**Hand-over after the customer visit**

The customer's host machine has two stations, and an operator carries round bars between them by hand. They want an X-Z transfer slide to do it: a Cartesian gantry in aluminium profile, bolted to the host. They need one this year, with no series behind it.

- **Work:** bars 20 to 22 mm thick, up to 0.3 kg, lying across the line of travel, axis 167 mm above the host's deck. Later, other tools of up to 3 kg that press down with 100 N.
- **Motion:** 820 mm along at 300 mm/s; 100 mm up at 200 mm/s.
- **Mounting:** measured along the line from the first position, a rear row at 0, 392, 704 and 1,380 mm, and a front row 95 mm ahead at 322 and 1,420 mm. Each takes M6 bolts along the line of travel, on a 40 x 40 mm pitch, the lowest 10 mm above the deck.
- **Nests:** 275 mm behind the rear row, give or take 8 mm. The first lies 16 mm outside the first mounting position.
- **Space, all motion included:** 1,700 mm along, 600 across, 850 high.
- **Mass:** 40 kg at most, as two people lift it on.
- **Supplies:** three spare 5/3 air valves at 5 bar. Any motor drive would need a new cabinet at our cost.
- **Emergency stop:** the host vents its valves. The carriage must then stop, the arm stay up and the bar stay held.
- **Mishaps:** it must survive hitting its end stop at 0.5 m/s, fully loaded.
- **Set-up:** the fitter must be able to lock the travel by hand.
- **Surroundings:** indoors, some dust and oil mist.
- **Cost:** €4,000 for parts and shop hours.

We are a jobbing machine shop. Our mill vises open to 125 mm, one fitter builds the machine, and there is no money for special tooling.

# The design

## What the loads come to

I allow 6 kg for the arm with its gripper, 3 kg for a tool and 8 kg for the carriage, so 17 kg moves along X.

- **Lifting:** 9 kg x 9.81 = 88 N; I design for 100 N with friction.
- **Pressing:** 100 N upward at the tool, 260 mm behind the main rail: 26 N m of roll.
- **Overrun:** ½ x 17 x 0.5² = 2.1 J.

The first nest lies outside the first leg. A gripper under the carriage's middle would take the carriage off the end of its rail, so the gripper hangs 211 mm to the left of it.

## Where to put drives and guides

| Choice | Option | Result |
|---|---|---|
| X drive | Motor and belt | Needs a drive and a cabinet; too much of €4,000 |
| | Air cylinder with rod | 820 body + 820 rod = 1,640 mm before covers and fixings, in a 1,700 mm space |
| | **Rodless air cylinder** | 973 mm long, fits between the end stops |
| Front guide | Second profile rail | Needs both beams level and parallel; sawn profile on bolted legs won't give that |
| | **Round shaft** | Lets the table tilt as the beams settle |
| Lift | Cylinder below the table | The front beam is 40 mm below; the body is 168 mm long |
| | **Cylinder riding on the arm, rod down** | Fits, and rises with the arm |

The lift could stand over the main rail, which would shorten its lever to the tool from 370 to 260 mm. I put it 110 mm ahead, over the front beam: there the round shaft carries part of its load, and the carriage base can stay as narrow as its guide blocks. The price is a couple of 100 N x 370 mm = 37 N m on the Z guides.

## A bridge from two sawn beams

Both beams are 60 x 30 slotted profile, 95 mm apart as the host's rows are, joined by four ties. The rear beam carries a size 25 rail. Its longest bay is 676 mm, and its section has about 51,000 mm⁴: 167 N x 676³ / (48 x 69,000 x 51,000) = 0.3 mm of sag, before the rail helps. The front beam overhangs its first leg. With up to 68 N on the left stop block, 222 mm beyond that leg, it sags 68 x 222² x 1,320 / (3 x 69,000 x 51,000) = 0.4 mm before the ties help.

Six equal legs of 60 x 20 bar take an overrun. At the upper host bolts, 1,180 N / 6 x 305 mm on 3,120 mm³ gives 19 MPa. Even if the two front legs took it all, 58 MPa is far below the yield of about 240 MPa.

## A table that may float

Two ball blocks, 260 mm apart, guide the carriage. The table ahead of it runs on the 16 mm shaft in a long pillow block, and its rear edge rests on a strap from the carriage. The tower, arm and tool weigh about 118 N, of which 68 N reaches the shaft. In mid-span that is 68 x 986³ / (192 x 205,000 x 3,217) = 0.5 mm of sag with rigidly held ends, and 2.1 mm if they can turn. A rigidly joined table would force any height error between the beams into the guides. Instead, a bronze block in the strap's slot passes only the X push, and the table can tilt and shift 1 mm either way across. The posts, which run in the arm's bushings, resist part of that tilt, so their side load must be worked out and the lift tried in mid-span.

The cylinder's slider sits between two lugs with 0.4 mm of play along X, and 1.5 mm below the table, so the barrel carries no table weight.

## Forces on each axis

| Axis | Needs | Has |
|---|---|---|
| X | 30 N guide and chain drag, plus cylinder seals | 0.5 MPa x 176.7 mm² = 88 N |
| Z up | 100 N | 0.5 MPa x 314 mm² = 157 N |
| Z down | 100 N | 0.5 MPa x 264 mm² = 132 N, plus the arm's weight |
| Jaws | 0.3 kg bar, held in vees | 42 N each |

Two size 25 rails face each other on the uprights, with one block each. Each block takes 18.5 N m, or 320 N at the ends of its 58 mm body. The four posts run through ball bushings in the arm and keep the lift rod in line with its cylinder. When Z presses down, the rod pulls the table up, so a shoulder screw holds the table to the strap.

## Stopping, and being stopped

Two urethane pads at each end meet the table. At an estimated 325 N/mm, the overrun squeezes them 3.6 mm and gives 1,180 N. With the air still pushing, it is 3.9 mm and about 1,270 N. They stand out 8 mm, and the cylinder has 5.3 mm of spare stroke at its tighter end.

Urethane sleeves on two posts stop the arm below; the cylinder's bumper stops it above.

Three double check valves on the bridge shut the air in when the host vents. A hand clamp on the rail locks the travel.

## Pieces for a single machine

| Pieces | Material | Process |
|---|---|---|
| Beams, frame bars | 6063-T6 profile, anodised | Sawn, drilled or tapped |
| Chain shelf and bracket | 6063-T6 angle | Sawn, drilled, tapped |
| Legs | 6061-T6 flat bar | Sawn, drilled, tapped |
| Table, arm floor | 6061-T6 tooling plate | Milled at full stock thickness, as they are too wide for the vise |
| Other plates, short and stub legs, fingers | 6061-T6 | Milled |
| Gussets | 5052-H32 sheet, 4 mm | Laser-cut |
| Shaft, posts, cylinder ends | Hardened shaft steel | Ground stock, ends machined |
| Drive block | Phosphor bronze | Milled, reamed |
| Top caps | PA12 | Printed |

Inside corners of the milled plates' outlines have a 7 mm radius for the cutter. The posts' and bushings' seats are bored to one pattern, within 0.02 mm. Rails, blocks, bushings, cylinders, gripper, clamp, valves and energy chain are bought.

## Setting the gripper, and feeding it air

The gripper frame hangs from four shoulder screws in slots, with 10 mm of setting either way. Two fitted slots, 120 mm apart, keep it square, and a knob clamps it.

Four 4 mm tubes run through an energy chain behind the rear beam, to lift and gripper. The X cylinder stands still, so its two tubes are clipped to the front beam.

## Building and servicing it

1. Build the bridge with its rail, then the carriage and arm on the bench. Run the stroke and tighten the arm's block plates through holes in the carriage base.
2. Slide the carriage on, feed in cylinder and shaft, and tighten each stop block with the carriage run up to it.
3. Add the lift, top plate, gripper frame and tubes.

For service, the lift comes out upward once its fixings and the top plate are off. The guide blocks have grease nipples.

## Check against the brief

- **Bars:** met. The open fingers leave 24 mm for a 22 mm bar, and the grip is 167 mm above the deck.
- **Tool of 3 kg, pressing 100 N:** met on cylinder force; stiffness to be tested.
- **Travel:** met, 820 and 100 mm.
- **Speeds:** 300 and 200 mm/s, set by throttles; to be tested, as seal drag is an estimate and the posts may bind a little in mid-span.
- **Mounting and nests:** met. The legs' holes match the host's six positions and 40 x 40 mm pitch; the gripper reaches 16 mm outside the first and 275 mm behind the rear row, with ±10 mm of setting for ±8.
- **Space:** met, 1,506 x 506 x 764 mm over all motion.
- **Mass:** met by estimate. I budget 31.5 kg; a count of every piece comes nearer 35 kg. To be weighed.
- **Supplies:** met, with one 5/3 valve each for X, lift and gripper at 5 bar, and no motor.
- **Emergency stop:** to be tested. Shut-in air is springy, so the carriage runs on a little, and the magnetic coupling must hold; the run-on and the coupling's load have to be worked out first. In normal work it runs from pad to pad.
- **Overrun:** to be tested. 1,180 N at 45 mm above the beam tips a stop block with 53 N m. Its two screws alone would see 2.1 kN each, though the shaft ties the blocks together. A tool 260 mm behind the rail also twists the carriage and its uprights, which I have not worked out. That twist, and the pull on the slot lips under the screws, must be calculated before release.
- **Hand lock:** met, as the clamp is rated at 1,200 N and the cylinder pushes with 88 N.
- **Dust and oil mist:** guides and bushings are sealed; life to be tested.
- **Cost:** not costed; parts and shop hours must be added up against the €4,000 before any order. Air drives, stock profile, equal legs and bought guides serve it.

I see three weak spots, and accept only the second. If a lift tube bursts, the arm sinks through its throttle, and a hand under the tool could be crushed. Safety against that is missed. Pilot-operated check valves with manual vents, right at the lift cylinder's ports, must replace its valve on the bridge before release, and the top plate's window must be enlarged to let the upper one pass. Three things have to be worked out first: a valve that fits the 34 mm between the posts; a way for its pilot air, as each valve opens by a tube teed from the other port's line; and the window's new front edge, which now lies 23 mm ahead of the ports, with the posts' seats on both sides. The model doesn't have these changes yet. The gripper frame has 0.05 mm of play in its slide, and more at the gripper, until its knob is tight. Both hand clamps can be screwed right out; that stays open until their studs are made captive.

design.py (build123d, millimetres) builds the pieces and their assembly, and ends with product, the parts list, where each made piece names the folder of its shop programs. Its other words: bodies: what moves as one, the first standing still; joins: how the copies of a body hold; joints: a tree, each at 0 in the pose drawn; after: joints that move first; holds_by: the pair that keeps a setting, or hand, or load; stops: copies that meet at the end of a range; cables: drawn only; order: each copy with the way it comes from, and how far; show: about six seconds of the product at work; stands: false if it is held, hung or bolted down; mounted: what a wall, door or bench holds; carries: the load of its use; yearly: how many are made in a year; spec: the ratings, loads, sizes and flows of such a product; drives: what moves each axis; tools: tool points with their payload; tolerances: datums, sizes and fits that matter, by piece. Part 1 of 3:

FILE: design.py
"""Aluminium profile Cartesian gantry: an X-Z transfer slide that bolts to a host machine."""
from math import pi

from build123d import *


RIGHT, LEFT, BACK, FRONT, UP, DOWN = (1, 0, 0), (-1, 0, 0), (0, 1, 0), (0, -1, 0), (0, 0, 1), (0, 0, -1)
BOTH = (-1, 1)
STANDING = (Align.CENTER, Align.CENTER, Align.MIN)
HANGING = (Align.CENTER, Align.CENTER, Align.MAX)

# Metric screws, by thread size
G_EIGHTH = 9.73  # the G1/8 port of ISO 228
PITCH = {3: 0.5, 4: 0.7, 5: 0.8, 6: 1.0, 8: 1.25, G_EIGHTH: 0.907, 10: 1.0, 22: 1.5}
TAP_DRILL = {3: 2.5, 4: 3.3, 5: 4.2, 6: 5.0, 8: 6.8}
CLEARANCE = {3: 3.4, 4: 4.5, 5: 5.5, 6: 6.6, 8: 9.0}
HEAD_D = {3: 5.5, 4: 7, 5: 8.5, 6: 10, 8: 13}
KEY = {3: 2.5, 4: 3, 5: 4, 6: 5, 8: 6}
COUNTERBORE = {4: 8, 5: 10, 6: 11}
SUNK = {4: 4.5, 5: 5.5, 6: 6.5}
THREAD_DEPTH = {4: 9, 5: 13, 6: 14, 8: 18}  # blind threads
COUNTERSINK_D, HEAD_UNDER = 17.9, 0.3  # head of ISO 10642 M8, and how far it lies under the face
BUTTON_D, BUTTON_H, BUTTON_RIM, BUTTON_CROWN = 10.5, 3.3, 0.5, 5  # head of ISO 7380 M6, low enough for the chain's bracket to pass
WASHER_T, WAVE_WASHER_T, THIN_NUT_T, SET_SCREW_L = 1.6, 0.5, 2.5, 6
SHOULDER_D, SHOULDER_FIT, SHOULDER_L, SHOULDER_STUD = 8, 7.98, 10, 9  # ground shoulder screw with an M6 stud
CLINCH_D, CLINCH_SHANK, CLINCH_T = 8.7, 0.9, 4  # self-clinching nut M6
SLIDE_PLAY = 0.05  # in the milled slides
DOWEL_D, DOWEL_L = 5, 16
DOWEL_PRESS, DOWEL_SLIP = 4.98, 5.05  # reamers for the piece that keeps a dowel and the one that slips over it
LEAD_IN, REAM_STOCK, INSIDE_R = 0.5, 0.2, 7
PLATE_T, SHEET_T = 10, 4

# 30 series profile with 8 mm slots
CELL = 30
SLOT = [(4.1, 0), (4.1, 2), (8.25, 2), (8.25, 5.4), (4.4, 9.2)]  # half width, depth
HOLLOW = [(5.2, 13.2), (5.2, 8.9), (9.6, 4.5), (9.6, -4.5), (5.2, -8.9), (5.2, -13.2)]  # between two cells
SLOT_NUT_NOSE, SLOT_NUT_BACK, SLOT_DEPTH = 0.5, 7, SLOT[-1][1]
LIP_HOLE_D, LIP_HOLE_DEPTH = 9, 3  # lets an M5 head into the slot
CORE_D, CORNER_HOLE_D, CORNER_HOLE_IN, PROFILE_R = 6.8, 4, 3.4, 2

# Bridge
LEG_T, LEG_W, LEG_H = 20, 60, 320
BEAM_Z, BEAM_TOP = LEG_H + CELL / 2, LEG_H + CELL
REAR_Y, REAR_L = -15, 1400
FRONT_X, FRONT_Y, FRONT_L = 30, -110, 1410
LEGS = [(LEG_T / 2, REAR_Y, 1), (402, REAR_Y, -1), (714, REAR_Y, 1), (REAR_L - LEG_T / 2, REAR_Y, -1),
        (332, FRONT_Y, 1), (FRONT_X + FRONT_L - LEG_T / 2, FRONT_Y, -1)]  # x, y, the way its gusset points
HOST_PITCH, HOST_ZS = 40, (10, 50, 90, 237, 265)
LEG_TOP_THREAD = 20  # tapped on past the bottom of the gusset's upper hole, which no screw reaches
SHORT_LEG_X, SHORT_LEG_H = 454, 105
STUB_LEG_X, STUB_LEG_H = 637, 60
LONG_GRIP = 53  # under the head of an M6 x 60
GUSSET_W, GUSSET_H, GUSSET_TOE, GUSSET_ALONG, GUSSET_DOWN = 100, 110, 28, 4, 3
STUB_GUSSET_W, STUB_ALONG, STUB_DOWN = 42, 2, 2
ALONG_PITCH, DOWN_PITCH = 25, 28
TIE_XS, TIE_W, TIE_L = (150, 530, 890, 1250), 30, 141  # under both beams
TIE_Y = (REAR_Y + FRONT_Y) / 2

# Profile rail HGR25 and block HGH25CA
RAIL = [(11.5, 0), (11.5, 5), (8.5, 8), (8.5, 13), (11.5, 16), (11.5, 18.5), (9.5, 19.5), (8.5, 22)]
RAIL_W, RAIL_H, RAIL_PITCH, RAIL_GRIP = 23, 22, 60, 13
WAIST_Y, WAIST_Z = 8.5, 10.5
X_RAIL_L, X_RAIL_FIRST, X_RAIL_HOLES = 1370, 35, 23
Z_RAIL_HOLES = 3  # and each end is cut through the next hole
BLOCK_W, BLOCK_H, BLOCK_UNDER, BLOCK_BODY, BLOCK_HOLES = 48, 40, 5.5, 58, 35
END_CAP_L, END_CAP_TOP, SEAL_L, NIPPLE_Z = 10, 36, 3, 30
BLOCK_THREAD, SEAL_THREAD, NIPPLE_THREAD, NIPPLE_STUD = 8, 6, 5, 7
SEAL_SCREW_Y, SEAL_SCREW_Z, SEAL_SCREW_L, SEAL_SUNK = 17, 20, 16, 1.5
BLOCK_L = BLOCK_BODY + 2 * (END_CAP_L + SEAL_L)
PLAY = 0.04  # running clearance in the bought guides

# Guide shaft, pillow block SC16LUU and stop blocks
SHAFT_D, SHAFT_L, SHAFT_SPAN = 16, 1020, 100
SHAFT_FIT, SHAFT_SEAT = 15.98, 17  # the stock is sold chromed and ground to 16 g6
PILLOW_L, PILLOW_W, PILLOW_AXIS, PILLOW_HOLES, PILLOW_SHIFT = 85, 50, 19, (60, 36), 26
PILLOW, PILLOW_THREAD = [(7, -38.5), (13, -32.5), (PILLOW_W / 2, -32.5), (PILLOW_W / 2, 0)], 12
SHAFT_RISE = BLOCK_H - PILLOW_AXIS
STOP_X, STOP_T, STOP_W, STOP_H = 122, 25, 134, 62
STOP_CROWN, STOP_SHOULDER, STOP_LEDGE = 84, 120, 36
STOP_GAP = SHAFT_L - 2 * SHAFT_SEAT
SET_POCKET_D, SET_POCKET_Z = 5.5, 44  # spot face for the drill
PAD_SPAN, PAD_OUT = 64, 8
# Two sunk pads give 325 N/mm: 17 kg squeezes them 14% from 0.3 m/s and 23% from 0.5 m/s, and from 1 m/s still stops short of the block.
PAD_D, PAD_T, PAD_HEAD, STOP_STUD, PAD_POCKET_D, PAD_POCKET = 12, 16, 3, 20, 16, 14
PAD_RISE = BLOCK_H + PLATE_T / 2

# Carriage
CARRIAGE_X = 513
BASE_Z = BEAM_TOP + BLOCK_H
DECK_Z = BASE_Z + PLATE_T
X_BLOCK_SPAN = 260
UPRIGHT_GAP, UPRIGHT_H = 256, 240
FOOT_SCREW_Y, FOOT_DOWEL_Y = 9, 19
BRACE_FOOT, BRACE_TIP, BRACE_TOE, BRACE_H = 33, 15, 12, 108
BRACE_SCREW_ZS, BRACE_SCREW_X = (25, 85), 23
BASE_L = UPRIGHT_GAP + 2 * (PLATE_T + BRACE_FOOT)
CAP_RISE, CAP_H = 210, 22
CAP_WALL, CAP_PLAY = 1.5, 0.3  # a wall thick enough to print
CAP_SCREW_Y, CAP_GRIP = 18, 4
CLAMP_X, CLAMP_L, CLAMP_UNDER, CLAMP_HOLES, CLAMP_PLAY = 60, 30, 4, 20, 0.1  # rail clamp
LEVER_GAP, LEVER_L, TIP_D, TIP_L = 0.6, 45, 4.5, 4  # the gap holds a wave washer
LEVER_STUD = BLOCK_W / 2 - WAIST_Y + LEVER_GAP
ACCESS_D = 7  # holes that let a straight driver through

# Table and tower, about the tower's axis
TABLE_W, TABLE_FRONT, TABLE_BACK, TABLE_R = 150, -98, 78, 6
LINK_X, LINK_Y, LINK_L, LINK_T, LINK_SPAN = 12, -91, 66, 12, 50
STRAP_T, STRAP_RELIEF, STRAP_HEAD, STRAP_HOLES, STRAP_X = 8, 1.5, (86, 46), (66, 30), -13  # under the carriage base
TONGUE_W, TONGUE_ROOT, TONGUE_TIP = 36, -26, -128  # the strap's reach under the table, from the rail
DRIVE_X, DRIVE_Y, DRIVE_W, DRIVE_SEAT, DRIVE_FLOAT = -38, 6, 16, 3, 2  # the block in the tongue's slot
REST_Y, REST_WASHER_D, REST_HOLE_D, REST_PLAY = 68, 16, 10, 0.2  # where the table's rear edge lies on the tongue
REST_SEAT = SHOULDER_L - STRAP_T - REST_PLAY
POST_H, POST_GRID = 240, (50, 84)
FOOT_SEAT, HEAD_SEAT, POST_FLATS, POST_FLAT_L = 3.5, 2.5, 14, 14
TOP_W, TOP_T, TOP_WINDOW = 70, 5, (40, 70)
TOP_L = 104  # a wall round the posts' seats
TOP_Z = DECK_Z + POST_H
BUFFER_D, BUFFER_L = 32, 20  # meets the bushing's steel flange, outside its lower seal

# X drive: the rear rod is the barrel of a magnetically coupled rodless cylinder, whose slider floats between two lugs under the table
X_BORE, X_STROKE, X_DEAD_L, X_BARREL_D = 15, 890, 83, 16.6  # catalogue sizes
X_COVER_D, X_COVER_FLATS, X_COVER_L, X_NOSE_D, X_NOSE_L = 19, 17, 11, 10, 10
X_CYLINDER_L = X_STROKE + X_DEAD_L
CYLINDER_END_L, X_NOSE_THREAD = (SHAFT_L - X_CYLINDER_L) / 2, X_NOSE_L + 1.5 * PITCH[X_NOSE_D]
X_NOSE_DRILL, X_NOSE_DRILLED = X_NOSE_D - PITCH[X_NOSE_D], X_NOSE_THREAD + 1.5 * PITCH[X_NOSE_D]
SLIDER_L, SLIDER_W, SLIDER_PLAY = 57, 35, 0.4
LUG_X, LUG_W, LUG_H, LUG_NOTCH, LUG_SPAN = -4, 50, 30, 24, 36  # the left lug stands beside the strap's tongue
LUG_PITCH = SLIDER_L + SLIDER_PLAY + PLATE_T
SLIDER_X = LUG_X + LUG_PITCH / 2

# Arm, with flanged ball bushings LMH16UU
BUSHING_D, BUSHING_L, BUSHING_FLANGE, BUSHING_FLANGE_T, BUSHING_HOLES, BUSHING_GRIP = 28, 37, (34, 48), 6, (22, 31), 2
BUSHING_FIT, BUSHING_SEAL_D, LIP_PRESS = 27.98, 25, 0.3
ARM_Z = DECK_Z + BUFFER_L + BUSHING_FLANGE_T
TRAY_Z = ARM_Z + PLATE_T
FLOOR_W, ARM_FRONT, ARM_BACK = 104, -200, 220
WING_SPAN = UPRIGHT_GAP - 2 * BLOCK_H
FLOOR_WINDOW, WINDOW_Y = (42, 100), 74
ROD_WAY_D, TUBE_WAY_D, TUBE_WAY_Y = 28, 20, -138
WALL_T, WALL_H, WALL_BEVEL, TRAY_W = 8, 35, 22, 84
WALL_X = (TRAY_W + WALL_T) / 2
WALL_SCREW_YS = [-190 + 75 * k for k in range(6)]
RIB_Y, RIB_SCREW_X = 143, 25
CENTRE_RIB_Y, CENTRE_SCREW_ZS = 6, (9.5, 25.5)
BLOCK_PLATE_H, Z_BLOCK_RISE, PLATE_SCREW_Y = 55, 27, 7.5
Z_BLOCK_Z = TRAY_Z + Z_BLOCK_RISE
WING_KNOB_Y, WING_STUD = 200, 30

# Lift: an ISO 6432 cylinder stands rod down on a bridge over the arm's walls, and rises through the top plate
BRIDGE_W, BRIDGE_T, BRIDGE_HOLES = 36, 8, 18
CYLINDER_Z = TRAY_Z + WALL_H + BRIDGE_T
BORE, STROKE, CYLINDER_L, BARREL_D = 20, 100, 168, 21.6
COVER_D, COVER_FLATS, COVER_L, TAIL_D, TAIL_L = 28, 24, 16, 20, 17
NOSE_D, NOSE_L, NOSE_PLAY, NOSE_NUT_FLATS, NOSE_NUT_T = 22, 20, 0.1, 27, 8
ROD_D, ROD_OUT, ROD_THREAD = 8, 44, 20
COUPLER_D, COUPLER_L, COUPLER_STUD, COUPLER_THREAD = 21, 45, 9, 13
THROTTLE_STUD, THROTTLE_FLATS, THROTTLE_RISE = 5, 13, 12

# Gripper frame
FRAME_Y, FRAME_Z, FRAME_DROP, FRAME_L, END_PLATE_T, CORE_THREAD = 260, 405, 130, 510, 8, 16
LOWER_Z = FRAME_Z - FRAME_DROP
BRACKET_L, BRACKET_H, BRACKET_T, BRACKET_RISE, BRACKET_SPAN = 160, 40, 8, 3, 144
SLIDE_W, SLIDE_FRONT, SLIDE_SCREW_XS = 80, 60, (-33, -11, 11, 33)  # under the arm's tail
SLIDE_T, SLIDE_BACK = SHOULDER_L - SLIDE_PLAY, FRAME_Y - CELL / 2 - BRACKET_T
HANGER_GRID, HANGER_Y, FREE_SLOT_W, Y_SETTING = (60, 120), 140, 9, 10  # the shoulder screws that carry the slide
GRIPPER_X, MOUNT_L, MOUNT_T, MOUNT_SPAN = -211, 84, 8, 70
GRIPPER_Z = LOWER_Z - CELL / 2 - MOUNT_T
GRIPPER_T, GRIPPER_NECK, GRIPPER_NECK_H, GRIPPER_W, GRIPPER_H, GRIPPER_HOLES = 27, 42, 22, 58, 50, 32
GRIPPER_CROSS_HOLES, GRIPPER_THREAD = [(14, -38, 4.3), (24, -30, 3.4)], 11
GROOVE_SPAN, GROOVE_D, GROOVE_L = 16, 4.2, 32  # the gripper's grooves for position switches
JAW_T, JAW_W, JAW_L, JAW_OPEN, JAW_STROKE, JAW_HOLE_ZS = 8, 10, 20, 26, 5, (-6, -15)
JAW_FOOT, JAW_NECK = (12, 15, 4), 3
FINGER_T, FINGER_W, FINGER_TOP, FINGER_L, FINGER_R = 5, 16, -1, 43, 3.5  # tips
FINGER_PAD, FINGER_IN, VEE_W, VEE_DEPTH = 18, 9, 14, 4
PORT_ZS, PORT_DEPTH = (-7, -21), 6

# Air supply, behind the rear beam
TUBE_D, TUBE_BORE, TUBE_IN, TUBE_PITCH, FITTING_STUD, ELBOW_RISE, ELBOW_L = 4, 2.5, 12, 4.5, 4, 10, 17
ANGLE_W, ANGLE_H, ANGLE_T = 40, 80, 3  # stock angle of the chain's shelf and bracket
SHELF_X, SHELF_Z, SHELF_L, SHELF_SCREW_XS = 90, 265, 590, (25, 295, 565)
SHELF_Y = REAR_Y + CELL
CHAIN_Y, CHAIN_W, CHAIN_H, CHAIN_R, CHAIN_L = 41, 27, 15, 28, 540
FIXED_END_X, MOVING_END_X, CHAIN_BRACKET_XS = 533, -82, (8, 22)  # on the bridge, and on the carriage
CHAIN_END_L, COMB_L, TAB_T, TAB_HOLES = 30, 14, 2, [(23, -6), (23, 6)]
CHAIN_TOP = SHELF_Z + ANGLE_T + 2 * CHAIN_R + CHAIN_H
VALVE_X, VALVE_L, VALVE_W, VALVE_T, VALVE_PORTS, VALVE_HOLES = 640, 60, 24, 10, 12, 20
CLIP_W, CLIP_T, CLIP_REACH, ARM_CLIP_XY, FRAME_CLIP_X = 12, 1, 13, [(34, -7), (34, -104)], -30
CLIP_RISE = CLIP_T + TUBE_D / 2
LIFT_LOOP, GRIPPER_LOOP = (47, 115, 370), (25, 145, 295)  # crowns of the tubes' free loops, on the carriage
UNDER_FLOOR, TUBE_ASIDE, UNDER_BAR_X = (22, 8, -18), 10, -80
X_ELBOW_RISE = 18  # long enough for the slider to pass over it
CROSSING_X, CROSSING_R, BEAM_CLIP_XS = 692, 20, (590, 260, 790, 970)  # the X tubes cross under the rear beam, and part behind the front one

X_RANGE = [STOP_X + PAD_OUT + TABLE_W / 2 - CARRIAGE_X, STOP_X + STOP_GAP - PAD_OUT - TABLE_W / 2 - CARRIAGE_X]
Z_RANGE = [0, STROKE]  # the piston meets its bumper while the Z blocks are 5 short of the caps
CLAMP_TURN = 90
LIFT_FORCE, X_FORCE = (round(0.5 * pi * bore ** 2 / 4) for bore in (BORE, X_BORE))  # newtons, at 5 bar


def grid(along_x, along_y, x=0, y=0):
    """The four corners of a hole pattern about (x, y)."""
    return [(x + i * along_x / 2, y + j * along_y / 2) for i in BOTH for j in BOTH]


# Hole patterns that two pieces share
TIE_HOLE_YS = [y + s * CELL / 2 - TIE_Y for y in (REAR_Y, FRONT_Y) for s in BOTH]
BLOCK_XY = grid(BLOCK_HOLES, BLOCK_HOLES)
BASE_BLOCK_XY = [(x + s * X_BLOCK_SPAN / 2, y) for s in BOTH for x, y in BLOCK_XY]
FOOT_SCREW_XY = grid(UPRIGHT_GAP + PLATE_T, 2 * FOOT_SCREW_Y) + [(s * (UPRIGHT_GAP / 2 + PLATE_T + BRACE_SCREW_X), 0) for s in BOTH]
FOOT_DOWEL_XY = grid(UPRIGHT_GAP + PLATE_T, 2 * FOOT_DOWEL_Y)
Z_RAIL_ZS = [(k + 1) * RAIL_PITCH for k in range(Z_RAIL_HOLES)]
CLAMP_XY = grid(CLAMP_HOLES, CLAMP_HOLES)
CLAMP_SCREW_XY = [(CLAMP_X + x, y) for x, y in CLAMP_XY]
STRAP_XY = grid(*STRAP_HOLES, STRAP_X)
STRAP_DOWEL_XY = [(STRAP_X + s * STRAP_HOLES[0] / 2, 0) for s in BOTH]
PILLOW_XY = (-PILLOW_SHIFT, -SHAFT_SPAN / 2)
PILLOW_SCREW_XY = grid(*PILLOW_HOLES, *PILLOW_XY)
LUG_SCREW_XY = grid(LUG_PITCH, LUG_SPAN, SLIDER_X, SHAFT_SPAN / 2)
X_PORTS = [(s * (X_CYLINDER_L - X_COVER_L) / 2, 0, -X_COVER_FLATS / 2) for s in BOTH]
LINK_XY = [(LINK_X + s * LINK_SPAN / 2, LINK_Y) for s in BOTH]
POST_XY = grid(*POST_GRID)
BUSHING_SCREW_XY = [hole for x, y in POST_XY for hole in grid(*BUSHING_HOLES, x, y + FRONT_Y)]
BRIDGE_SCREW_XY = grid(2 * WALL_X, BRIDGE_HOLES)
CYLINDER_PORTS = [(0, -COVER_FLATS / 2, z) for z in (CYLINDER_L - COVER_L / 2, COVER_L / 2)]
TRAY_SCREW_XY = [(s * WALL_X, y) for s in BOTH for y in WALL_SCREW_YS] + [(s * RIB_SCREW_X, RIB_Y) for s in BOTH]
PLATE_SCREW_XY = grid(WING_SPAN - PLATE_T, 2 * PLATE_SCREW_Y)
HANGER_XY = grid(*HANGER_GRID, 0, HANGER_Y)
VALVE_XY = [(s * VALVE_HOLES / 2, 0) for s in BOTH]
SHELF_HOLES = [(x, BEAM_Z - SHELF_Z) for x in SHELF_SCREW_XS]
SHELF_THREADS = [(at - SHELF_X + x, CHAIN_Y - SHELF_Y + y) for at, pattern in ((FIXED_END_X, TAB_HOLES), (VALVE_X, VALVE_XY)) for x, y in pattern]
CHAIN_BRACKET_HOLES = [(x, BASE_Z + PLATE_T / 2 - CHAIN_TOP) for x in CHAIN_BRACKET_XS]
CHAIN_BRACKET_THREADS = [(x, CHAIN_Y - BLOCK_W / 2 + y) for x, y in TAB_HOLES]
LANE_YS = [(k - 1.5) * TUBE_PITCH for k in range(4)]


# Features


def facing(point, way, along=None):
    """A place whose z points that way, and whose x points along."""
    return Plane(point, x_dir=along, z_dir=way).location


def mirrored(half):
    """A whole outline from its right half."""
    return half + [(-u, v) for u, v in reversed(half)]


def holes(points, way, d, depth):
    """Plain holes into the face that looks that way."""
    with Locations(*[facing(p, way) for p in points]):
        Cylinder(d / 2, depth, align=HANGING, mode=Mode.SUBTRACT)


def tapped(points, way, size, depth=None):
    """Blind threads, drilled three pitches deeper."""
    depth = depth or THREAD_DEPTH[size]
    holes(points, way, size, depth)
    holes(points, way, TAP_DRILL[size], depth + 3 * PITCH[size])


def counterbored(points, way, size, through, sunk=None):
    """Clearance holes that sink a socket screw's head."""
    holes(points, way, CLEARANCE[size], through)
    holes(points, way, COUNTERBORE[size], sunk or SUNK[size])


def sunk_cones(points, way, d, mouth):
    """90 degree cones at the mouths of holes."""
    with Locations(*[facing(p, way) for p in points]):
        Cone(d / 2, mouth / 2, (mouth - d) / 2, align=HANGING, mode=Mode.SUBTRACT)


def seats(points, way, d, depth, blind=False):
    """H7 holes with a lead-in; blind ones are drilled a little deeper than they are reamed."""
    if blind:
        holes(points, way, d - REAM_STOCK, depth + 1)
    holes(points, way, d, depth)
    sunk_cones(points, way, d, d + 2 * LEAD_IN)


def hexagon(across_flats, z=0):
    with BuildSketch(Plane.XY.offset(z)) as section:
        RegularPolygon(across_flats / 2, 6, major_radius=False)
    return section.sketch


def profile_section(cells):
    """30 x 30 or 60 x 30 slotted profile, across X."""
    centres = [(k - (cells - 1) / 2) * CELL for k in range(cells)]
    mouths = [((u, s * CELL / 2), 90 + 90 * s) for u in centres for s in BOTH] + [((s * cells * CELL / 2, 0), 90 * s) for s in BOTH]
    with BuildSketch(Plane.YZ) as section:
        RectangleRounded(cells * CELL, CELL, PROFILE_R)
        with Locations(*[Location(point, turn) for point, turn in mouths]):
            Polygon(*mirrored(SLOT), align=None, mode=Mode.SUBTRACT)
        with Locations(*[(u, 0) for u in centres]):
            Circle(CORE_D / 2, mode=Mode.SUBTRACT)
        with GridLocations(cells * CELL - 2 * CORNER_HOLE_IN, CELL - 2 * CORNER_HOLE_IN, 2, 2):
            Circle(CORNER_HOLE_D / 2, mode=Mode.SUBTRACT)
        if cells == 2:
            Polygon(*mirrored(HOLLOW[::-1]), align=None, mode=Mode.SUBTRACT)
    return section.sketch


def rail_section(play=0):
    with BuildSketch(Plane.YZ) as section:
        Polygon(*mirrored(RAIL), align=None)
        if play:
            offset(amount=play, kind=Kind.INTERSECTION)
    return section.sketch


# Bridge


def beam_holes(length):
    """Through both upper slots, for the screws into the leg at the beam's right end."""
    return [(length - LEG_T / 2, s * CELL / 2, CELL / 2) for s in BOTH]


def bridge_beam(length):
    with BuildPart() as beam:
        extrude(profile_section(2), length, dir=RIGHT)
        holes(beam_holes(length), UP, CLEARANCE[5], CELL)
        holes(beam_holes(length), UP, LIP_HOLE_D, LIP_HOLE_DEPTH)
    return beam.part


def make_rear_beam():
    return bridge_beam(REAR_L)


def make_front_beam():
    return bridge_beam(FRONT_L)


def leg_screw_drops(count):
    """How far a gusset's screws lie under the top of its leg."""
    return [(k + 1) * DOWN_PITCH - CELL / 2 for k in range(count)]


def drilled_leg():
    with BuildPart() as leg:
        Box(LEG_T, LEG_W, LEG_H, align=STANDING)
        holes([(LEG_T / 2, s * HOST_PITCH / 2, z) for s in BOTH for z in HOST_ZS], RIGHT, CLEARANCE[6], LEG_T)
        tapped([(0, -LEG_W / 2, LEG_H - drop) for drop in leg_screw_drops(GUSSET_DOWN)], FRONT, 6)
    return leg.part


def make_leg():
    """All six are alike; the two at the right end use the threads in the top."""
    with BuildPart() as leg:
        add(drilled_leg())
        tapped([(0, s * CELL / 2, LEG_H) for s in BOTH], UP, 5, LEG_TOP_THREAD)
    return leg.part


def make_short_leg():
    with BuildPart() as leg:
        Box(LEG_T, LEG_W, SHORT_LEG_H, align=STANDING)
        # Screwed up into the beam's lower slots
        counterbored([(0, s * CELL / 2, 0) for s in BOTH], DOWN, 6, SHORT_LEG_H, SHORT_LEG_H - LONG_GRIP)
    return leg.part


def make_stub_leg():
    with BuildPart() as leg:
        Box(LEG_T, LEG_W, STUB_LEG_H, align=STANDING)
        tapped([(0, -LEG_W / 2, STUB_LEG_H - drop) for drop in leg_screw_drops(STUB_DOWN)], FRONT, 6)
    return leg.part


def gusset_plate(width, height, toe, along, down):
    """A corner plate with a row of screws along the beam and another down the leg."""
    with BuildPart() as gusset:
        with BuildSketch():
            Polygon((0, 0), (0, -height), (toe, -height), (width, -CELL), (width, 0), align=None)
            fillet(vertices(), 1.5)
            with Locations(*[(LEG_T / 2 + k * ALONG_PITCH, -CELL / 2) for k in range(along)],
                           *[(LEG_T / 2, -CELL - drop) for drop in leg_screw_drops(down)]):
                Circle(CLEARANCE[6] / 2, mode=Mode.SUBTRACT)
        extrude(amount=SHEET_T)
    return gusset.part


def make_gusset():
    return gusset_plate(GUSSET_W, GUSSET_H, GUSSET_TOE, GUSSET_ALONG, GUSSET_DOWN)


def make_stub_gusset():
    return gusset_plate(STUB_GUSSET_W, CELL + STUB_LEG_H, LEG_T, STUB_ALONG, STUB_DOWN)


def make_cross_tie():
    with BuildPart() as tie:
        Box(TIE_W, TIE_L, PLATE_T, align=HANGING)
        counterbored([(0, y, -PLATE_T) for y in TIE_HOLE_YS], DOWN, 6, PLATE_T)
    return tie.part


def make_stop_block():
    """Carries one end of the guide shaft and of the X cylinder; the face toward the table is x = 0."""
    shaft_ends = [(0, s * SHAFT_SPAN / 2, SHAFT_RISE) for s in BOTH]
    pads = [(0, s * PAD_SPAN / 2, PAD_RISE) for s in BOTH]
    set_screws = [(-STOP_T / 2, s * SHAFT_SPAN / 2, STOP_H) for s in BOTH]
    with BuildPart() as block:
        with BuildSketch(Plane.YZ):
            Polygon(*mirrored([(STOP_W / 2, 0), (STOP_W / 2, STOP_LEDGE), (STOP_SHOULDER / 2, STOP_LEDGE), (STOP_CROWN / 2, STOP_H)]), align=None)
            fillet([v for v in vertices() if abs(v.X) == STOP_SHOULDER / 2], INSIDE_R)  # round for the cutter
        extrude(amount=-STOP_T)
        seats(shaft_ends, RIGHT, SHAFT_D, SHAFT_SEAT)
        holes(shaft_ends, RIGHT, CLEARANCE[8], STOP_T)
        holes(pads, RIGHT, PAD_POCKET_D, PAD_POCKET)
        holes(pads, RIGHT, 5, STOP_T)
        counterbored([(-STOP_T / 2, s * CELL / 2, STOP_H) for s in BOTH], UP, 6, STOP_H, STOP_H - LONG_GRIP)
        holes(set_screws, UP, SET_POCKET_D, STOP_H - SET_POCKET_Z)
        holes(set_screws, UP, 4, STOP_H - SHAFT_RISE)
    return block.part


def ground_shaft(length, edge):
    """16 mm shaft for ball bushings, tapped M8 at both ends."""
    with BuildPart() as shaft:
        Cylinder(SHAFT_FIT / 2, length, align=STANDING)
        chamfer(shaft.edges().filter_by(GeomType.CIRCLE), edge)
        tapped([(0, 0, length)], UP, 8)
        tapped([(0, 0, 0)], DOWN, 8)
    return shaft.part


def make_guide_shaft():
    return ground_shaft(SHAFT_L, 2 * LEAD_IN)


def make_cylinder_end():
    """A stub of shaft that screws onto the X cylinder's M10 x 1 nose, and sits in the stop block as the guide shaft does."""
    with BuildPart() as end:
        Cylinder(SHAFT_FIT / 2, CYLINDER_END_L, align=STANDING)
        chamfer(end.edges().filter_by(GeomType.CIRCLE), LEAD_IN)
        holes([(0, 0, 0)], DOWN, 8, CYLINDER_END_L)
        holes([(0, 0, CYLINDER_END_L)], UP, X_NOSE_DRILL, X_NOSE_DRILLED)
        holes([(0, 0, CYLINDER_END_L)], UP, X_NOSE_D, X_NOSE_THREAD)
    return end.part


# Carriage


def make_carriage_base():
    with BuildPart() as base:
        Box(BASE_L, BLOCK_W, PLATE_T, align=STANDING)
        counterbored([(x, y, PLATE_T) for x, y in BASE_BLOCK_XY + CLAMP_SCREW_XY], UP, 6, PLATE_T)
        counterbored([(x, y, 0) for x, y in FOOT_SCREW_XY], DOWN, 5, PLATE_T)
        seats([(x, y, PLATE_T) for x, y in FOOT_DOWEL_XY + STRAP_DOWEL_XY], UP, DOWEL_PRESS, PLATE_T)
        holes([(x, y, PLATE_T) for x, y in STRAP_XY], UP, 5, PLATE_T)
        holes([(x, y, PLATE_T) for x, y in PLATE_SCREW_XY], UP, ACCESS_D, PLATE_T)
        tapped([(MOVING_END_X + x, BLOCK_W / 2, PLATE_T / 2) for x in CHAIN_BRACKET_XS], BACK, 4)
    return base.part


def make_upright():
    """The rail's seat is x = 0."""
    with BuildPart() as upright:
        Box(PLATE_T, BLOCK_W, UPRIGHT_H, align=(Align.MAX, Align.CENTER, Align.MIN))
        holes([(0, 0, z) for z in Z_RAIL_ZS], RIGHT, 6, PLATE_T)
        holes([(0, s * CAP_SCREW_Y, CAP_RISE + CAP_H / 2) for s in BOTH], RIGHT, 4, PLATE_T)
        counterbored([(0, 0, z) for z in BRACE_SCREW_ZS], RIGHT, 5, PLATE_T)
        tapped([(-PLATE_T / 2, s * FOOT_SCREW_Y, 0) for s in BOTH], DOWN, 5)
        seats([(-PLATE_T / 2, s * FOOT_DOWEL_Y, 0) for s in BOTH], DOWN, DOWEL_SLIP, DOWEL_L / 2 + 1, blind=True)
    return upright.part


def make_brace():
    with BuildPart() as brace:
        with BuildSketch(Plane.XZ):
            Polygon((0, 0), (0, BRACE_H), (-BRACE_TIP, BRACE_H), (-BRACE_FOOT, BRACE_TOE), (-BRACE_FOOT, 0), align=None)
        extrude(amount=PLATE_T / 2, both=True)
        tapped([(0, 0, z) for z in BRACE_SCREW_ZS], RIGHT, 5)
        tapped([(-BRACE_SCREW_X, 0, 0)], DOWN, 5)
    return brace.part


def make_top_cap():
    """A collar round upright and rail, which keeps the Z block on while the cylinder is off."""
    side, tip = BLOCK_W / 2 + CAP_WALL, RAIL_W / 2 + CAP_WALL
    outer, inner = -PLATE_T - CAP_WALL, RAIL_H + CAP_WALL
    with BuildPart() as cap:
        with BuildSketch():
            Polygon((outer, -side), (CAP_GRIP, -side), (inner, -tip), (inner, tip), (CAP_GRIP, side), (outer, side), align=None)
            fillet(vertices(), CAP_WALL)
            Rectangle(PLATE_T + CAP_PLAY, BLOCK_W + 2 * CAP_PLAY, align=(Align.MAX, Align.CENTER), mode=Mode.SUBTRACT)
            Rectangle(RAIL_H + CAP_PLAY, RAIL_W + 2 * CAP_PLAY, align=(Align.MIN, Align.CENTER), mode=Mode.SUBTRACT)
        extrude(amount=CAP_H)
        counterbored([(inner, s * CAP_SCREW_Y, CAP_H / 2) for s in BOTH], RIGHT, 4, inner, inner - CAP_GRIP)
    return cap.part


def make_strap():
    """Hangs under the carriage base, which is z = 0. Its slot takes the table's push along X, and its tongue carries the table's rear edge, free in Y."""
    with BuildPart() as strap:
        with BuildSketch():
            with Locations((STRAP_X, 0)):
                Rectangle(*STRAP_HEAD)
            with Locations((DRIVE_X, 0)):
                Rectangle(TONGUE_W, -TONGUE_TIP, align=(Align.CENTER, Align.MAX))
            fillet(vertices().sort_by_distance((0, 0))[0], INSIDE_R)
            with Locations((DRIVE_X, FRONT_Y + DRIVE_Y)):
                SlotCenterToCenter(DRIVE_W + 2 * DRIVE_FLOAT, DRIVE_W + SLIDE_PLAY, rotation=90, mode=Mode.SUBTRACT)
        extrude(amount=-STRAP_T)
        with Locations((STRAP_X, TONGUE_ROOT, 0)):
            Box(2 * STRAP_HEAD[0], -TONGUE_TIP, STRAP_RELIEF, align=(Align.CENTER, Align.MAX, Align.MAX), mode=Mode.SUBTRACT)
        holes([(x, y, 0) for x, y in STRAP_XY], UP, CLEARANCE[5], STRAP_T)
        holes([(DRIVE_X, FRONT_Y + REST_Y, 0)], UP, REST_HOLE_D, STRAP_T)
        seats([(x, y, -STRAP_T) for x, y in STRAP_DOWEL_XY], DOWN, DOWEL_SLIP, STRAP_T)
    return strap.part


def make_drive_block():
    """Swivels on a shoulder screw under the table, and slides in the strap's slot."""
    height = SHOULDER_L - DRIVE_SEAT - 4 * SLIDE_PLAY
    with BuildPart() as block:
        Box(DRIVE_W, DRIVE_W, height, align=STANDING)
        seats([(0, 0, height)], UP, SHOULDER_FIT + SLIDE_PLAY, height)
    return block.part


def make_drive_lug():
    """Hangs under the table, which is z = 0. The slider's end pushes on it at both sides of the barrel, which it never touches."""
    with BuildPart() as lug:
        with BuildSketch(Plane.YZ):
            Rectangle(LUG_W, LUG_H, align=(Align.CENTER, Align.MAX))
            with Locations((0, -PILLOW_AXIS)):
                Circle(LUG_NOTCH / 2, mode=Mode.SUBTRACT)
                Rectangle(LUG_NOTCH, LUG_H, align=(Align.CENTER, Align.MAX), mode=Mode.SUBTRACT)
        extrude(amount=PLATE_T / 2, both=True)
        tapped([(0, s * LUG_SPAN / 2, 0) for s in BOTH], UP, 5)
    return lug.part


def make_table():
    with BuildPart() as table:
        with BuildSketch():
            with Locations((0, TABLE_FRONT)):
                Rectangle(TABLE_W, TABLE_BACK - TABLE_FRONT, align=(Align.CENTER, Align.MIN))
            fillet(vertices().group_by(Axis.Y)[-1], TABLE_R)
        extrude(amount=PLATE_T)
        holes([(x, y, PLATE_T) for x, y in PILLOW_SCREW_XY + LINK_XY + LUG_SCREW_XY], UP, CLEARANCE[5], PLATE_T)
        holes([(x, y, 0) for x, y in POST_XY], DOWN, CLEARANCE[8], PLATE_T)
        sunk_cones([(x, y, 0) for x, y in POST_XY], DOWN, CLEARANCE[8], COUNTERSINK_D + 2 * HEAD_UNDER)
        seats([(x, y, PLATE_T) for x, y in POST_XY], UP, SHAFT_D, FOOT_SEAT)
        holes([(0, 0, PLATE_T)], UP, ROD_D, PLATE_T)
        for y, depth in ((DRIVE_Y, DRIVE_SEAT), (REST_Y, REST_SEAT)):
            seats([(DRIVE_X, y, 0)], DOWN, SHOULDER_D, depth)
            holes([(DRIVE_X, y, 0)], DOWN, 6, PLATE_T)
    return table.part


def make_link_bar():
    with BuildPart() as bar:
        Box(LINK_L, LINK_T, LINK_T, align=HANGING)
        holes([(s * LINK_SPAN / 2, 0, 0) for s in BOTH], UP, 5, LINK_T)
        holes([(0, 0, 0)], UP, 6, LINK_T)  # M6 for the flag of the host's position switches
    return bar.part


def make_post():
    """Two spanner flats at the foot lie below the bushing's travel."""
    with BuildPart() as post:
        add(ground_shaft(FOOT_SEAT + POST_H + HEAD_SEAT, LEAD_IN))
        with GridLocations(POST_FLATS + SHAFT_D, 0, 2, 1):
            Box(SHAFT_D, SHAFT_D, POST_FLAT_L, align=STANDING, mode=Mode.SUBTRACT)
    return post.part


def make_top_plate():
    with BuildPart() as plate:
        with BuildSketch():
            Rectangle(TOP_W, TOP_L)
            RectangleRounded(*TOP_WINDOW, INSIDE_R, mode=Mode.SUBTRACT)
        extrude(amount=TOP_T)
        holes([(x, y, 0) for x, y in POST_XY], DOWN, CLEARANCE[8], TOP_T)
        seats([(x, y, 0) for x, y in POST_XY], DOWN, SHAFT_D, HEAD_SEAT)
    return plate.part


# Arm


def make_arm_floor():
    with BuildPart() as floor:
        with BuildSketch():
            with Locations((0, ARM_FRONT)):
                Rectangle(FLOOR_W, ARM_BACK - ARM_FRONT, align=(Align.CENTER, Align.MIN))
            Rectangle(WING_SPAN, BLOCK_W)
            fillet(vertices().sort_by_distance((0, 0))[:4], INSIDE_R)  # round for the cutter
            with Locations((0, WING_KNOB_Y)):
                SlotCenterToCenter(2 * Y_SETTING, CLEARANCE[6], rotation=90, mode=Mode.SUBTRACT)
            with Locations((0, WINDOW_Y)):
                RectangleRounded(*FLOOR_WINDOW, INSIDE_R, mode=Mode.SUBTRACT)
        extrude(amount=PLATE_T)
        seats([(x, y + FRONT_Y, 0) for x, y in POST_XY], DOWN, BUSHING_D, PLATE_T)
        holes([(0, FRONT_Y, 0)], DOWN, ROD_WAY_D, PLATE_T)
        holes([(0, TUBE_WAY_Y, 0)], DOWN, TUBE_WAY_D, PLATE_T)
        holes([(x, y + FRONT_Y, 0) for x, y in PILLOW_SCREW_XY + LUG_SCREW_XY if abs(x) < FLOOR_W / 2], DOWN, ACCESS_D, PLATE_T)
        holes([(x, y, 0) for x, y in BUSHING_SCREW_XY], DOWN, 4, PLATE_T)
        holes([(x, y, 0) for x, y in HANGER_XY + ARM_CLIP_XY], DOWN, 6, PLATE_T)
        counterbored([(x, y, 0) for x, y in TRAY_SCREW_XY], DOWN, 4, PLATE_T)
        holes([(x, y, 0) for x, y in PLATE_SCREW_XY], DOWN, CLEARANCE[5], PLATE_T)
    return floor.part


def make_arm_wall():
    with BuildPart() as wall:
        with Locations((0, ARM_FRONT, 0)):
            Box(WALL_T, ARM_BACK - ARM_FRONT, WALL_H, align=(Align.CENTER, Align.MIN, Align.MIN))
        chamfer(wall.edges().filter_by(Axis.X).group_by(Axis.Z)[-1].sort_by(Axis.Y)[-1], WALL_BEVEL)
        tapped([(0, FRONT_Y + s * BRIDGE_HOLES / 2, WALL_H) for s in BOTH], UP, 4)
        tapped([(0, y, 0) for y in WALL_SCREW_YS], DOWN, 4)
        holes([(WALL_T / 2, CENTRE_RIB_Y, z) for z in CENTRE_SCREW_ZS], RIGHT, CLEARANCE[4], WALL_T)
    return wall.part


def make_cross_rib():
    with BuildPart() as rib:
        Box(TRAY_W, WALL_T, WALL_H, align=STANDING)
        tapped([(s * RIB_SCREW_X, 0, 0) for s in BOTH], DOWN, 4)
    return rib.part


def make_centre_rib():
    with BuildPart() as rib:
        Box(TRAY_W, WALL_T, WALL_H, align=STANDING)
        for s in BOTH:
            tapped([(s * TRAY_W / 2, 0, z) for z in CENTRE_SCREW_ZS], (s, 0, 0), 4)
    return rib.part


def make_block_plate():
    """The face on the Z block is x = 0."""
    with BuildPart() as plate:
        Box(PLATE_T, BLOCK_W, BLOCK_PLATE_H, align=(Align.MIN, Align.CENTER, Align.MIN))
        counterbored([(PLATE_T, y, Z_BLOCK_RISE + z) for y, z in BLOCK_XY], RIGHT, 6, PLATE_T)
        tapped([(PLATE_T / 2, s * PLATE_SCREW_Y, 0) for s in BOTH], DOWN, 5)
    return plate.part


def make_cylinder_bridge():
    with BuildPart() as bridge:
        Box(TRAY_W + 2 * WALL_T, BRIDGE_W, BRIDGE_T, align=STANDING)
        seats([(0, 0, BRIDGE_T)], UP, NOSE_D + NOSE_PLAY, BRIDGE_T)  # for the M22 x 1.5 nose of ISO 6432
        holes([(x, y, BRIDGE_T) for x, y in BRIDGE_SCREW_XY], UP, CLEARANCE[4], BRIDGE_T)
    return bridge.part


def make_frame_slide():
    """Hangs on four shoulder screws under the arm, which is z = 0. The left slots fit them and keep the frame square; the knob only clamps."""
    with BuildPart() as slide:
        with BuildSketch():
            with Locations((0, SLIDE_FRONT)):
                Rectangle(SLIDE_W, SLIDE_BACK - SLIDE_FRONT, align=(Align.CENTER, Align.MIN))
            for places, width in ((HANGER_XY[:2], SHOULDER_FIT + SLIDE_PLAY), (HANGER_XY[2:], FREE_SLOT_W)):
                with Locations(*places):
                    SlotCenterToCenter(2 * Y_SETTING, width, rotation=90, mode=Mode.SUBTRACT)
        extrude(amount=-SLIDE_T)
        holes([(0, WING_KNOB_Y, 0)], UP, CLINCH_D, SLIDE_T)
        tapped([(x, SLIDE_BACK, -SHOULDER_L / 2) for x in SLIDE_SCREW_XS], BACK, 5)
    return slide.part


def make_frame_bracket():
    """The face on the frame's upper bar is y = 0, and the bar's slot z = 0."""
    with BuildPart() as bracket:
        with Locations((0, 0, BRACKET_RISE)):
            Box(BRACKET_L, BRACKET_T, BRACKET_H, align=(Align.CENTER, Align.MAX, Align.CENTER))
        counterbored([(x, 0, ARM_Z - SHOULDER_L / 2 - FRAME_Z) for x in SLIDE_SCREW_XS], BACK, 5, BRACKET_T)
        holes([(s * BRACKET_SPAN / 2, 0, 0) for s in BOTH], BACK, CLEARANCE[6], BRACKET_T)
    return bracket.part


def make_frame_bar():
    with BuildPart() as bar:
        extrude(profile_section(1), FRAME_L / 2, both=True)
        for s in BOTH:
            holes([(s * FRAME_L / 2, 0, 0)], (s, 0, 0), 8, CORE_THREAD)
    return bar.part


def make_end_plate():
    with BuildPart() as plate:
        Box(FRAME_DROP + CELL, CELL, END_PLATE_T, align=STANDING)
        holes([(s * FRAME_DROP / 2, 0, END_PLATE_T) for s in BOTH], UP, CLEARANCE[8], END_PLATE_T)
    return plate.part


def make_gripper_plate():
    with BuildPart() as plate:
        Box(MOUNT_L, CELL, MOUNT_T, align=STANDING)
        counterbored([(s * GRIPPER_HOLES / 2, 0, MOUNT_T) for s in BOTH], UP, 5, MOUNT_T)
        holes([(s * MOUNT_SPAN / 2, 0, MOUNT_T) for s in BOTH], UP, CLEARANCE[6], MOUNT_T)
    return plate.part


def make_finger():
    """Lies on the jaw's outer face, x = 0; the vee in its pad cradles a bar that lies along Y."""
    tip = FINGER_TOP - FINGER_L
    heel, root = (0, tip + FINGER_PAD), (VEE_DEPTH - FINGER_IN, tip + FINGER_PAD / 2)
    with BuildPart() as finger:
        with BuildSketch(Plane.XZ):
            Polygon((0, FINGER_TOP), heel, (-FINGER_IN, heel[1]), (-FINGER_IN, root[1] + VEE_W / 2), root, (-FINGER_IN, root[1] - VEE_W / 2),
                    (-FINGER_IN, tip), (FINGER_T, tip), (FINGER_T, FINGER_TOP), align=None)
            fillet([vertices().sort_by_distance(corner)[0] for corner in (heel, root)], FINGER_R)
        extrude(amount=FINGER_W / 2, both=True)
        holes([(FINGER_T, 0, z) for z in JAW_HOLE_ZS], RIGHT, CLEARANCE[4], FINGER_T)
    return finger.part


# Air supply


def drilled_angle(length, web_holes, size, foot_threads):
    """A length of stock angle, whose outer corner is the X axis: screw holes in its web, M3 threads in its foot."""
    with BuildPart() as angle:
        with BuildSketch(Plane.YZ):
            Rectangle(ANGLE_W, ANGLE_T, align=Align.MIN)
            Rectangle(ANGLE_T, ANGLE_H, align=Align.MIN)
        extrude(amount=length)
        holes([(x, 0, z) for x, z in web_holes], FRONT, CLEARANCE[size], ANGLE_T)
        holes([(x, y, 0) for x, y in foot_threads], DOWN, 3, ANGLE_T)
    return angle.part


def make_chain_shelf():
    return drilled_angle(SHELF_L, SHELF_HOLES, 6, SHELF_THREADS)


def make_chain_bracket():
    return drilled_angle(CHAIN_END_L, CHAIN_BRACKET_HOLES, 4, CHAIN_BRACKET_THREADS)


def make_chain_end():
    """The links begin at x = 0; its comb grips the four tubes."""
    from_links = (Align.MIN, Align.CENTER, Align.MIN)
    with BuildPart() as end:
        Box(COMB_L, CHAIN_W, CHAIN_H, align=from_links)
        Box(CHAIN_END_L, CHAIN_W, TAB_T, align=from_links)
        holes([(0, y, CHAIN_H / 2) for y in LANE_YS], LEFT, TUBE_D, COMB_L)
        holes([(x, y, 0) for x, y in TAB_HOLES], DOWN, CLEARANCE[3], TAB_T)
    return end.part


def make_check_valve():
    """Two passages, with a push-in port at each end."""
    # Its poppets and their pilot piston are drawn as plain bores
    with BuildPart() as valve:
        Box(VALVE_L, VALVE_W, VALVE_T, align=STANDING)
        chamfer(valve.edges().filter_by(Axis.X), 1)
        holes([(x, y, 0) for x, y in VALVE_XY], DOWN, CLEARANCE[3], VALVE_T)
        for end in BOTH:
            ports = [(end * VALVE_L / 2, s * VALVE_PORTS / 2, VALVE_T / 2) for s in BOTH]
            holes(ports, (end, 0, 0), TUBE_D, TUBE_IN)
            holes(ports, (end, 0, 0), TUBE_BORE, VALVE_L / 2)
    return valve.part


def make_tube_clip():
    """A band round two tubes that run along Y; its screw is the Z axis."""
    with BuildPart() as clip:
        with BuildSketch(Plane.XZ):
            with Locations((CLIP_REACH, 0)):
                Rectangle(CLIP_REACH + CLIP_W / 2, 2 * CLIP_T, align=(Align.MAX, Align.MIN))
            with Locations((CLIP_REACH, CLIP_RISE)):
                SlotCenterToCenter(TUBE_PITCH, 2 * CLIP_RISE)
                SlotCenterToCenter(TUBE_PITCH, TUBE_D, mode=Mode.SUBTRACT)
        extrude(amount=CLIP_W / 2, both=True)
        holes([(0, 0, 0)], DOWN, CLEARANCE[6], 2 * CLIP_T)
    return clip.part

def make_beam_clip():
    """The same band round one tube, in the place of the nearer of the two."""
    reach = CLIP_REACH - TUBE_PITCH / 2
    with BuildPart() as clip:
        with BuildSketch(Plane.XZ):
            with Locations((reach, 0)):
                Rectangle(reach + CLIP_W / 2, 2 * CLIP_T, align=(Align.MAX, Align.MIN))
            with Locations((reach, CLIP_RISE)):
                Circle(CLIP_RISE)
                Circle(TUBE_D / 2, mode=Mode.SUBTRACT)
        extrude(amount=CLIP_W / 2, both=True)
        holes([(0, 0, 0)], DOWN, CLEARANCE[6], 2 * CLIP_T)
    return clip.part


# Bought guides and drive parts


def make_rail(length, first, count):
    with BuildPart() as rail:
        extrude(rail_section(), length, dir=RIGHT)
        mouths = [(first + k * RAIL_PITCH, 0, RAIL_H) for k in range(count)]
        holes(mouths, UP, 7, RAIL_H)
        holes(mouths, UP, COUNTERBORE[6], RAIL_H - RAIL_GRIP)
    return rail.part


def seal_screw_points(x):
    return [(x, s * SEAL_SCREW_Y, SEAL_SCREW_Z) for s in BOTH]


def make_guide_block():
    """The steel body; the rail's foot is z = 0."""
    # The four ball circuits are drawn as plain faces on the rail
    with BuildPart() as block:
        with Locations((0, 0, BLOCK_UNDER)):
            Box(BLOCK_BODY, BLOCK_W, BLOCK_H - BLOCK_UNDER, align=STANDING)
        chamfer(block.edges().filter_by(Axis.X), 0.8)
        with Locations((0, 0, BLOCK_H)):
            Box(BLOCK_BODY, 20, 0.5, align=HANGING, mode=Mode.SUBTRACT)
        extrude(rail_section(PLAY), BLOCK_BODY, both=True, mode=Mode.SUBTRACT)
        holes([(x, y, BLOCK_H) for x, y in BLOCK_XY], UP, 6, BLOCK_THREAD)
        for end in BOTH:
            holes(seal_screw_points(end * BLOCK_BODY / 2), (end, 0, 0), 3, SEAL_THREAD)
    return block.part


def make_return_cap():
    with BuildPart() as cap:
        with Locations((BLOCK_BODY / 2, 0, BLOCK_UNDER)):
            Box(END_CAP_L, BLOCK_W - 1, END_CAP_TOP - BLOCK_UNDER, align=(Align.MIN, Align.CENTER, Align.MIN))
        chamfer(cap.edges().filter_by(Axis.X).group_by(Axis.Z)[-1], 2)
        extrude(rail_section(0.5), BLOCK_L, both=True, mode=Mode.SUBTRACT)
        holes([(BLOCK_BODY / 2 + END_CAP_L, 0, NIPPLE_Z)], RIGHT, 6, NIPPLE_THREAD)
        holes(seal_screw_points(BLOCK_BODY / 2), LEFT, 3.2, END_CAP_L)
    return cap.part


def make_end_seal():
    with BuildPart() as seal:
        with Locations((BLOCK_L / 2, 0, BLOCK_UNDER)):
            Box(SEAL_L, BLOCK_W - 2, END_CAP_TOP - BLOCK_UNDER - 0.5, align=(Align.MAX, Align.CENTER, Align.MIN))
        chamfer(seal.edges().filter_by(Axis.X).group_by(Axis.Z)[-1], 2)
        extrude(rail_section(PLAY), BLOCK_L, both=True, mode=Mode.SUBTRACT)
        holes([(BLOCK_L / 2, 0, NIPPLE_Z)], RIGHT, 6, SEAL_L)
        holes(seal_screw_points(BLOCK_L / 2), RIGHT, 3.2, SEAL_L)
        holes(seal_screw_points(BLOCK_L / 2), RIGHT, 6, SEAL_SUNK)
    return seal.part


def make_seal_screw():
    with BuildPart() as screw:
        Cylinder(2.75, SEAL_SUNK - 0.2, align=STANDING)
        Cylinder(1.5, SEAL_SCREW_L, align=HANGING)
        extrude(hexagon(2), SEAL_SUNK, mode=Mode.SUBTRACT)
    return screw.part


def make_grease_nipple():
    with BuildPart() as nipple:
        Cylinder(3, NIPPLE_STUD, align=HANGING)
        extrude(hexagon(8), 4)
        Cylinder(2.2, 8, align=STANDING)
        with Locations((0, 0, 9)):
            Sphere(3.2)
    return nipple.part


def make_pillow_block():
    """Hangs under the table, which is z = 0."""
    # Its two steel ball bushings are drawn as a plain bore
    with BuildPart() as block:
        with BuildSketch(Plane.YZ):
            Polygon(*mirrored(PILLOW), align=None)
            with Locations((0, -PILLOW_AXIS)):
                Circle((SHAFT_D + PLAY) / 2, mode=Mode.SUBTRACT)
        extrude(amount=PILLOW_L / 2, both=True)
        for s in BOTH:
            holes([(s * PILLOW_L / 2, 0, -PILLOW_AXIS)], (s, 0, 0), BUSHING_D, SEAL_L)
        holes([(x, y, 0) for x, y in grid(*PILLOW_HOLES)], UP, 5, PILLOW_THREAD)
    return block.part


def lip_seal(outside):
    """A wiper ring whose lip is drawn into the shaft that it presses on."""
    shaft, high = SHAFT_D / 2, SEAL_L - 0.5
    with BuildPart() as seal:
        with BuildSketch(Plane.XZ):
            Polygon((shaft + 1.5, 0), (outside / 2, 0), (outside / 2, high), (shaft - LIP_PRESS, high), (shaft - LIP_PRESS, high - 0.6), align=None)
        revolve(axis=Axis.Z)
    return seal.part


def make_pillow_seal():
    return lip_seal(BUSHING_D)


def make_ball_bushing():
    """The flange's seating face is z = 0."""
    # The ball circuits are drawn as a plain bore
    screws = [(x, y, -BUSHING_FLANGE_T) for x, y in grid(*BUSHING_HOLES)]
    with BuildPart() as bushing:
        with BuildSketch():
            Circle(max(BUSHING_FLANGE) / 2)
            Rectangle(*BUSHING_FLANGE, mode=Mode.INTERSECT)
        extrude(amount=-BUSHING_FLANGE_T)
        Cylinder(BUSHING_FIT / 2, BUSHING_L - BUSHING_FLANGE_T, align=STANDING)
        chamfer(bushing.edges().sort_by(Axis.Z)[-1], LEAD_IN)
        holes([(0, 0, -BUSHING_FLANGE_T)], DOWN, SHAFT_D + PLAY, BUSHING_L)
        holes([(0, 0, BUSHING_L - BUSHING_FLANGE_T)], UP, BUSHING_SEAL_D, SEAL_L)
        holes([(0, 0, -BUSHING_FLANGE_T)], DOWN, BUSHING_SEAL_D, SEAL_L)
        holes(screws, DOWN, CLEARANCE[4], BUSHING_FLANGE_T)
        holes(screws, DOWN, 7.5, BUSHING_FLANGE_T - BUSHING_GRIP)
    return bushing.part


def make_bushing_seal():
    return lip_seal(BUSHING_SEAL_D)


def make_x_cylinder():
    """Lies along X, about its middle; both ports face down."""
    # Covers and stainless barrel are drawn as one, without the piston whose magnets take the slider along
    with BuildPart() as cylinder:
        with BuildSketch(*[Plane.YZ.offset(x) for x, _, _ in X_PORTS]):
            Circle(X_COVER_D / 2)
            Rectangle(X_COVER_D, X_COVER_FLATS, mode=Mode.INTERSECT)
        extrude(amount=X_COVER_L / 2, both=True)
        with Locations(facing((0, 0, 0), RIGHT)):
            Cylinder(X_BARREL_D / 2, X_CYLINDER_L)
            Cylinder(X_NOSE_D / 2, X_CYLINDER_L + 2 * X_NOSE_L)
            Cylinder(X_BORE / 2, X_CYLINDER_L - 2 * X_COVER_L, mode=Mode.SUBTRACT)
            Cylinder(TUBE_BORE / 2, X_CYLINDER_L, mode=Mode.SUBTRACT)
        rims = cylinder.edges().filter_by(GeomType.CIRCLE).sort_by(Axis.X)
        chamfer([rims[0], rims[-1]], LEAD_IN)
        holes(X_PORTS, DOWN, 5, PORT_DEPTH)
        holes(X_PORTS, DOWN, TAP_DRILL[5], X_COVER_FLATS / 2)
    return cylinder.part


def make_x_slider():
    # Its magnets, wear rings and scrapers are drawn as a plain bore
    with BuildPart() as slider:
        with BuildSketch(Plane.YZ):
            Rectangle(SLIDER_W, SLIDER_W)
            chamfer(vertices(), 3)
            Circle((X_BARREL_D + PLAY) / 2, mode=Mode.SUBTRACT)
        extrude(amount=SLIDER_L / 2, both=True)
    return slider.part


def make_lift_cylinder():
    """The front cover's seating face is z = 0; both ports face the front."""
    # Covers and stainless barrel are drawn as one, without seals and bumpers
    with BuildPart() as cylinder:
        with BuildSketch(Plane.XY, Plane.XY.offset(CYLINDER_L - COVER_L)):
            Circle(COVER_D / 2)
            Rectangle(COVER_D, COVER_FLATS, mode=Mode.INTERSECT)
        extrude(amount=COVER_L)
        Cylinder(BARREL_D / 2, CYLINDER_L, align=STANDING)
        Cylinder(TAIL_D / 2, CYLINDER_L + TAIL_L, align=STANDING)
        Cylinder(NOSE_D / 2, NOSE_L, align=HANGING)
        rims = cylinder.edges().filter_by(GeomType.CIRCLE).sort_by(Axis.Z)
        chamfer([rims[0], rims[-1]], 2 * LEAD_IN)
        holes([(0, 0, COVER_L)], DOWN, BORE, CYLINDER_L - 2 * COVER_L)
        holes([(0, 0, -NOSE_L)], DOWN, ROD_D + PLAY, NOSE_L + COVER_L)
        holes(CYLINDER_PORTS, FRONT, G_EIGHTH, PORT_DEPTH)
        holes([(0, PORT_DEPTH - COVER_FLATS / 2, COVER_L / 2)], DOWN, TUBE_BORE, CYLINDER_L - COVER_L)
    return cylinder.part


def make_piston_rod():
    """Drawn in, about the cylinder's origin."""
    with BuildPart() as rod:
        with Locations((0, 0, CYLINDER_L - COVER_L)):
            Cylinder((BORE - PLAY) / 2, CYLINDER_L - 2 * COVER_L - STROKE, align=HANGING)
            Cylinder(ROD_D / 2, CYLINDER_L - COVER_L + ROD_OUT, align=HANGING)
        chamfer(rod.edges().sort_by(Axis.Z)[0], LEAD_IN)
    return rod.part


def make_rod_coupler():
    """Stands on z = 0."""
    # The ball joint that lets the rod float 0.5 mm and 5 degrees is drawn solid
    with BuildPart() as coupler:
        extrude(hexagon(13), COUPLER_L)
        with Locations((0, 0, COUPLER_L / 2)):
            Cylinder(COUPLER_D / 2, 20)
        Cylinder(ROD_D / 2, COUPLER_STUD, align=HANGING)
        holes([(0, 0, COUPLER_L)], UP, ROD_D, COUPLER_THREAD)
    return coupler.part
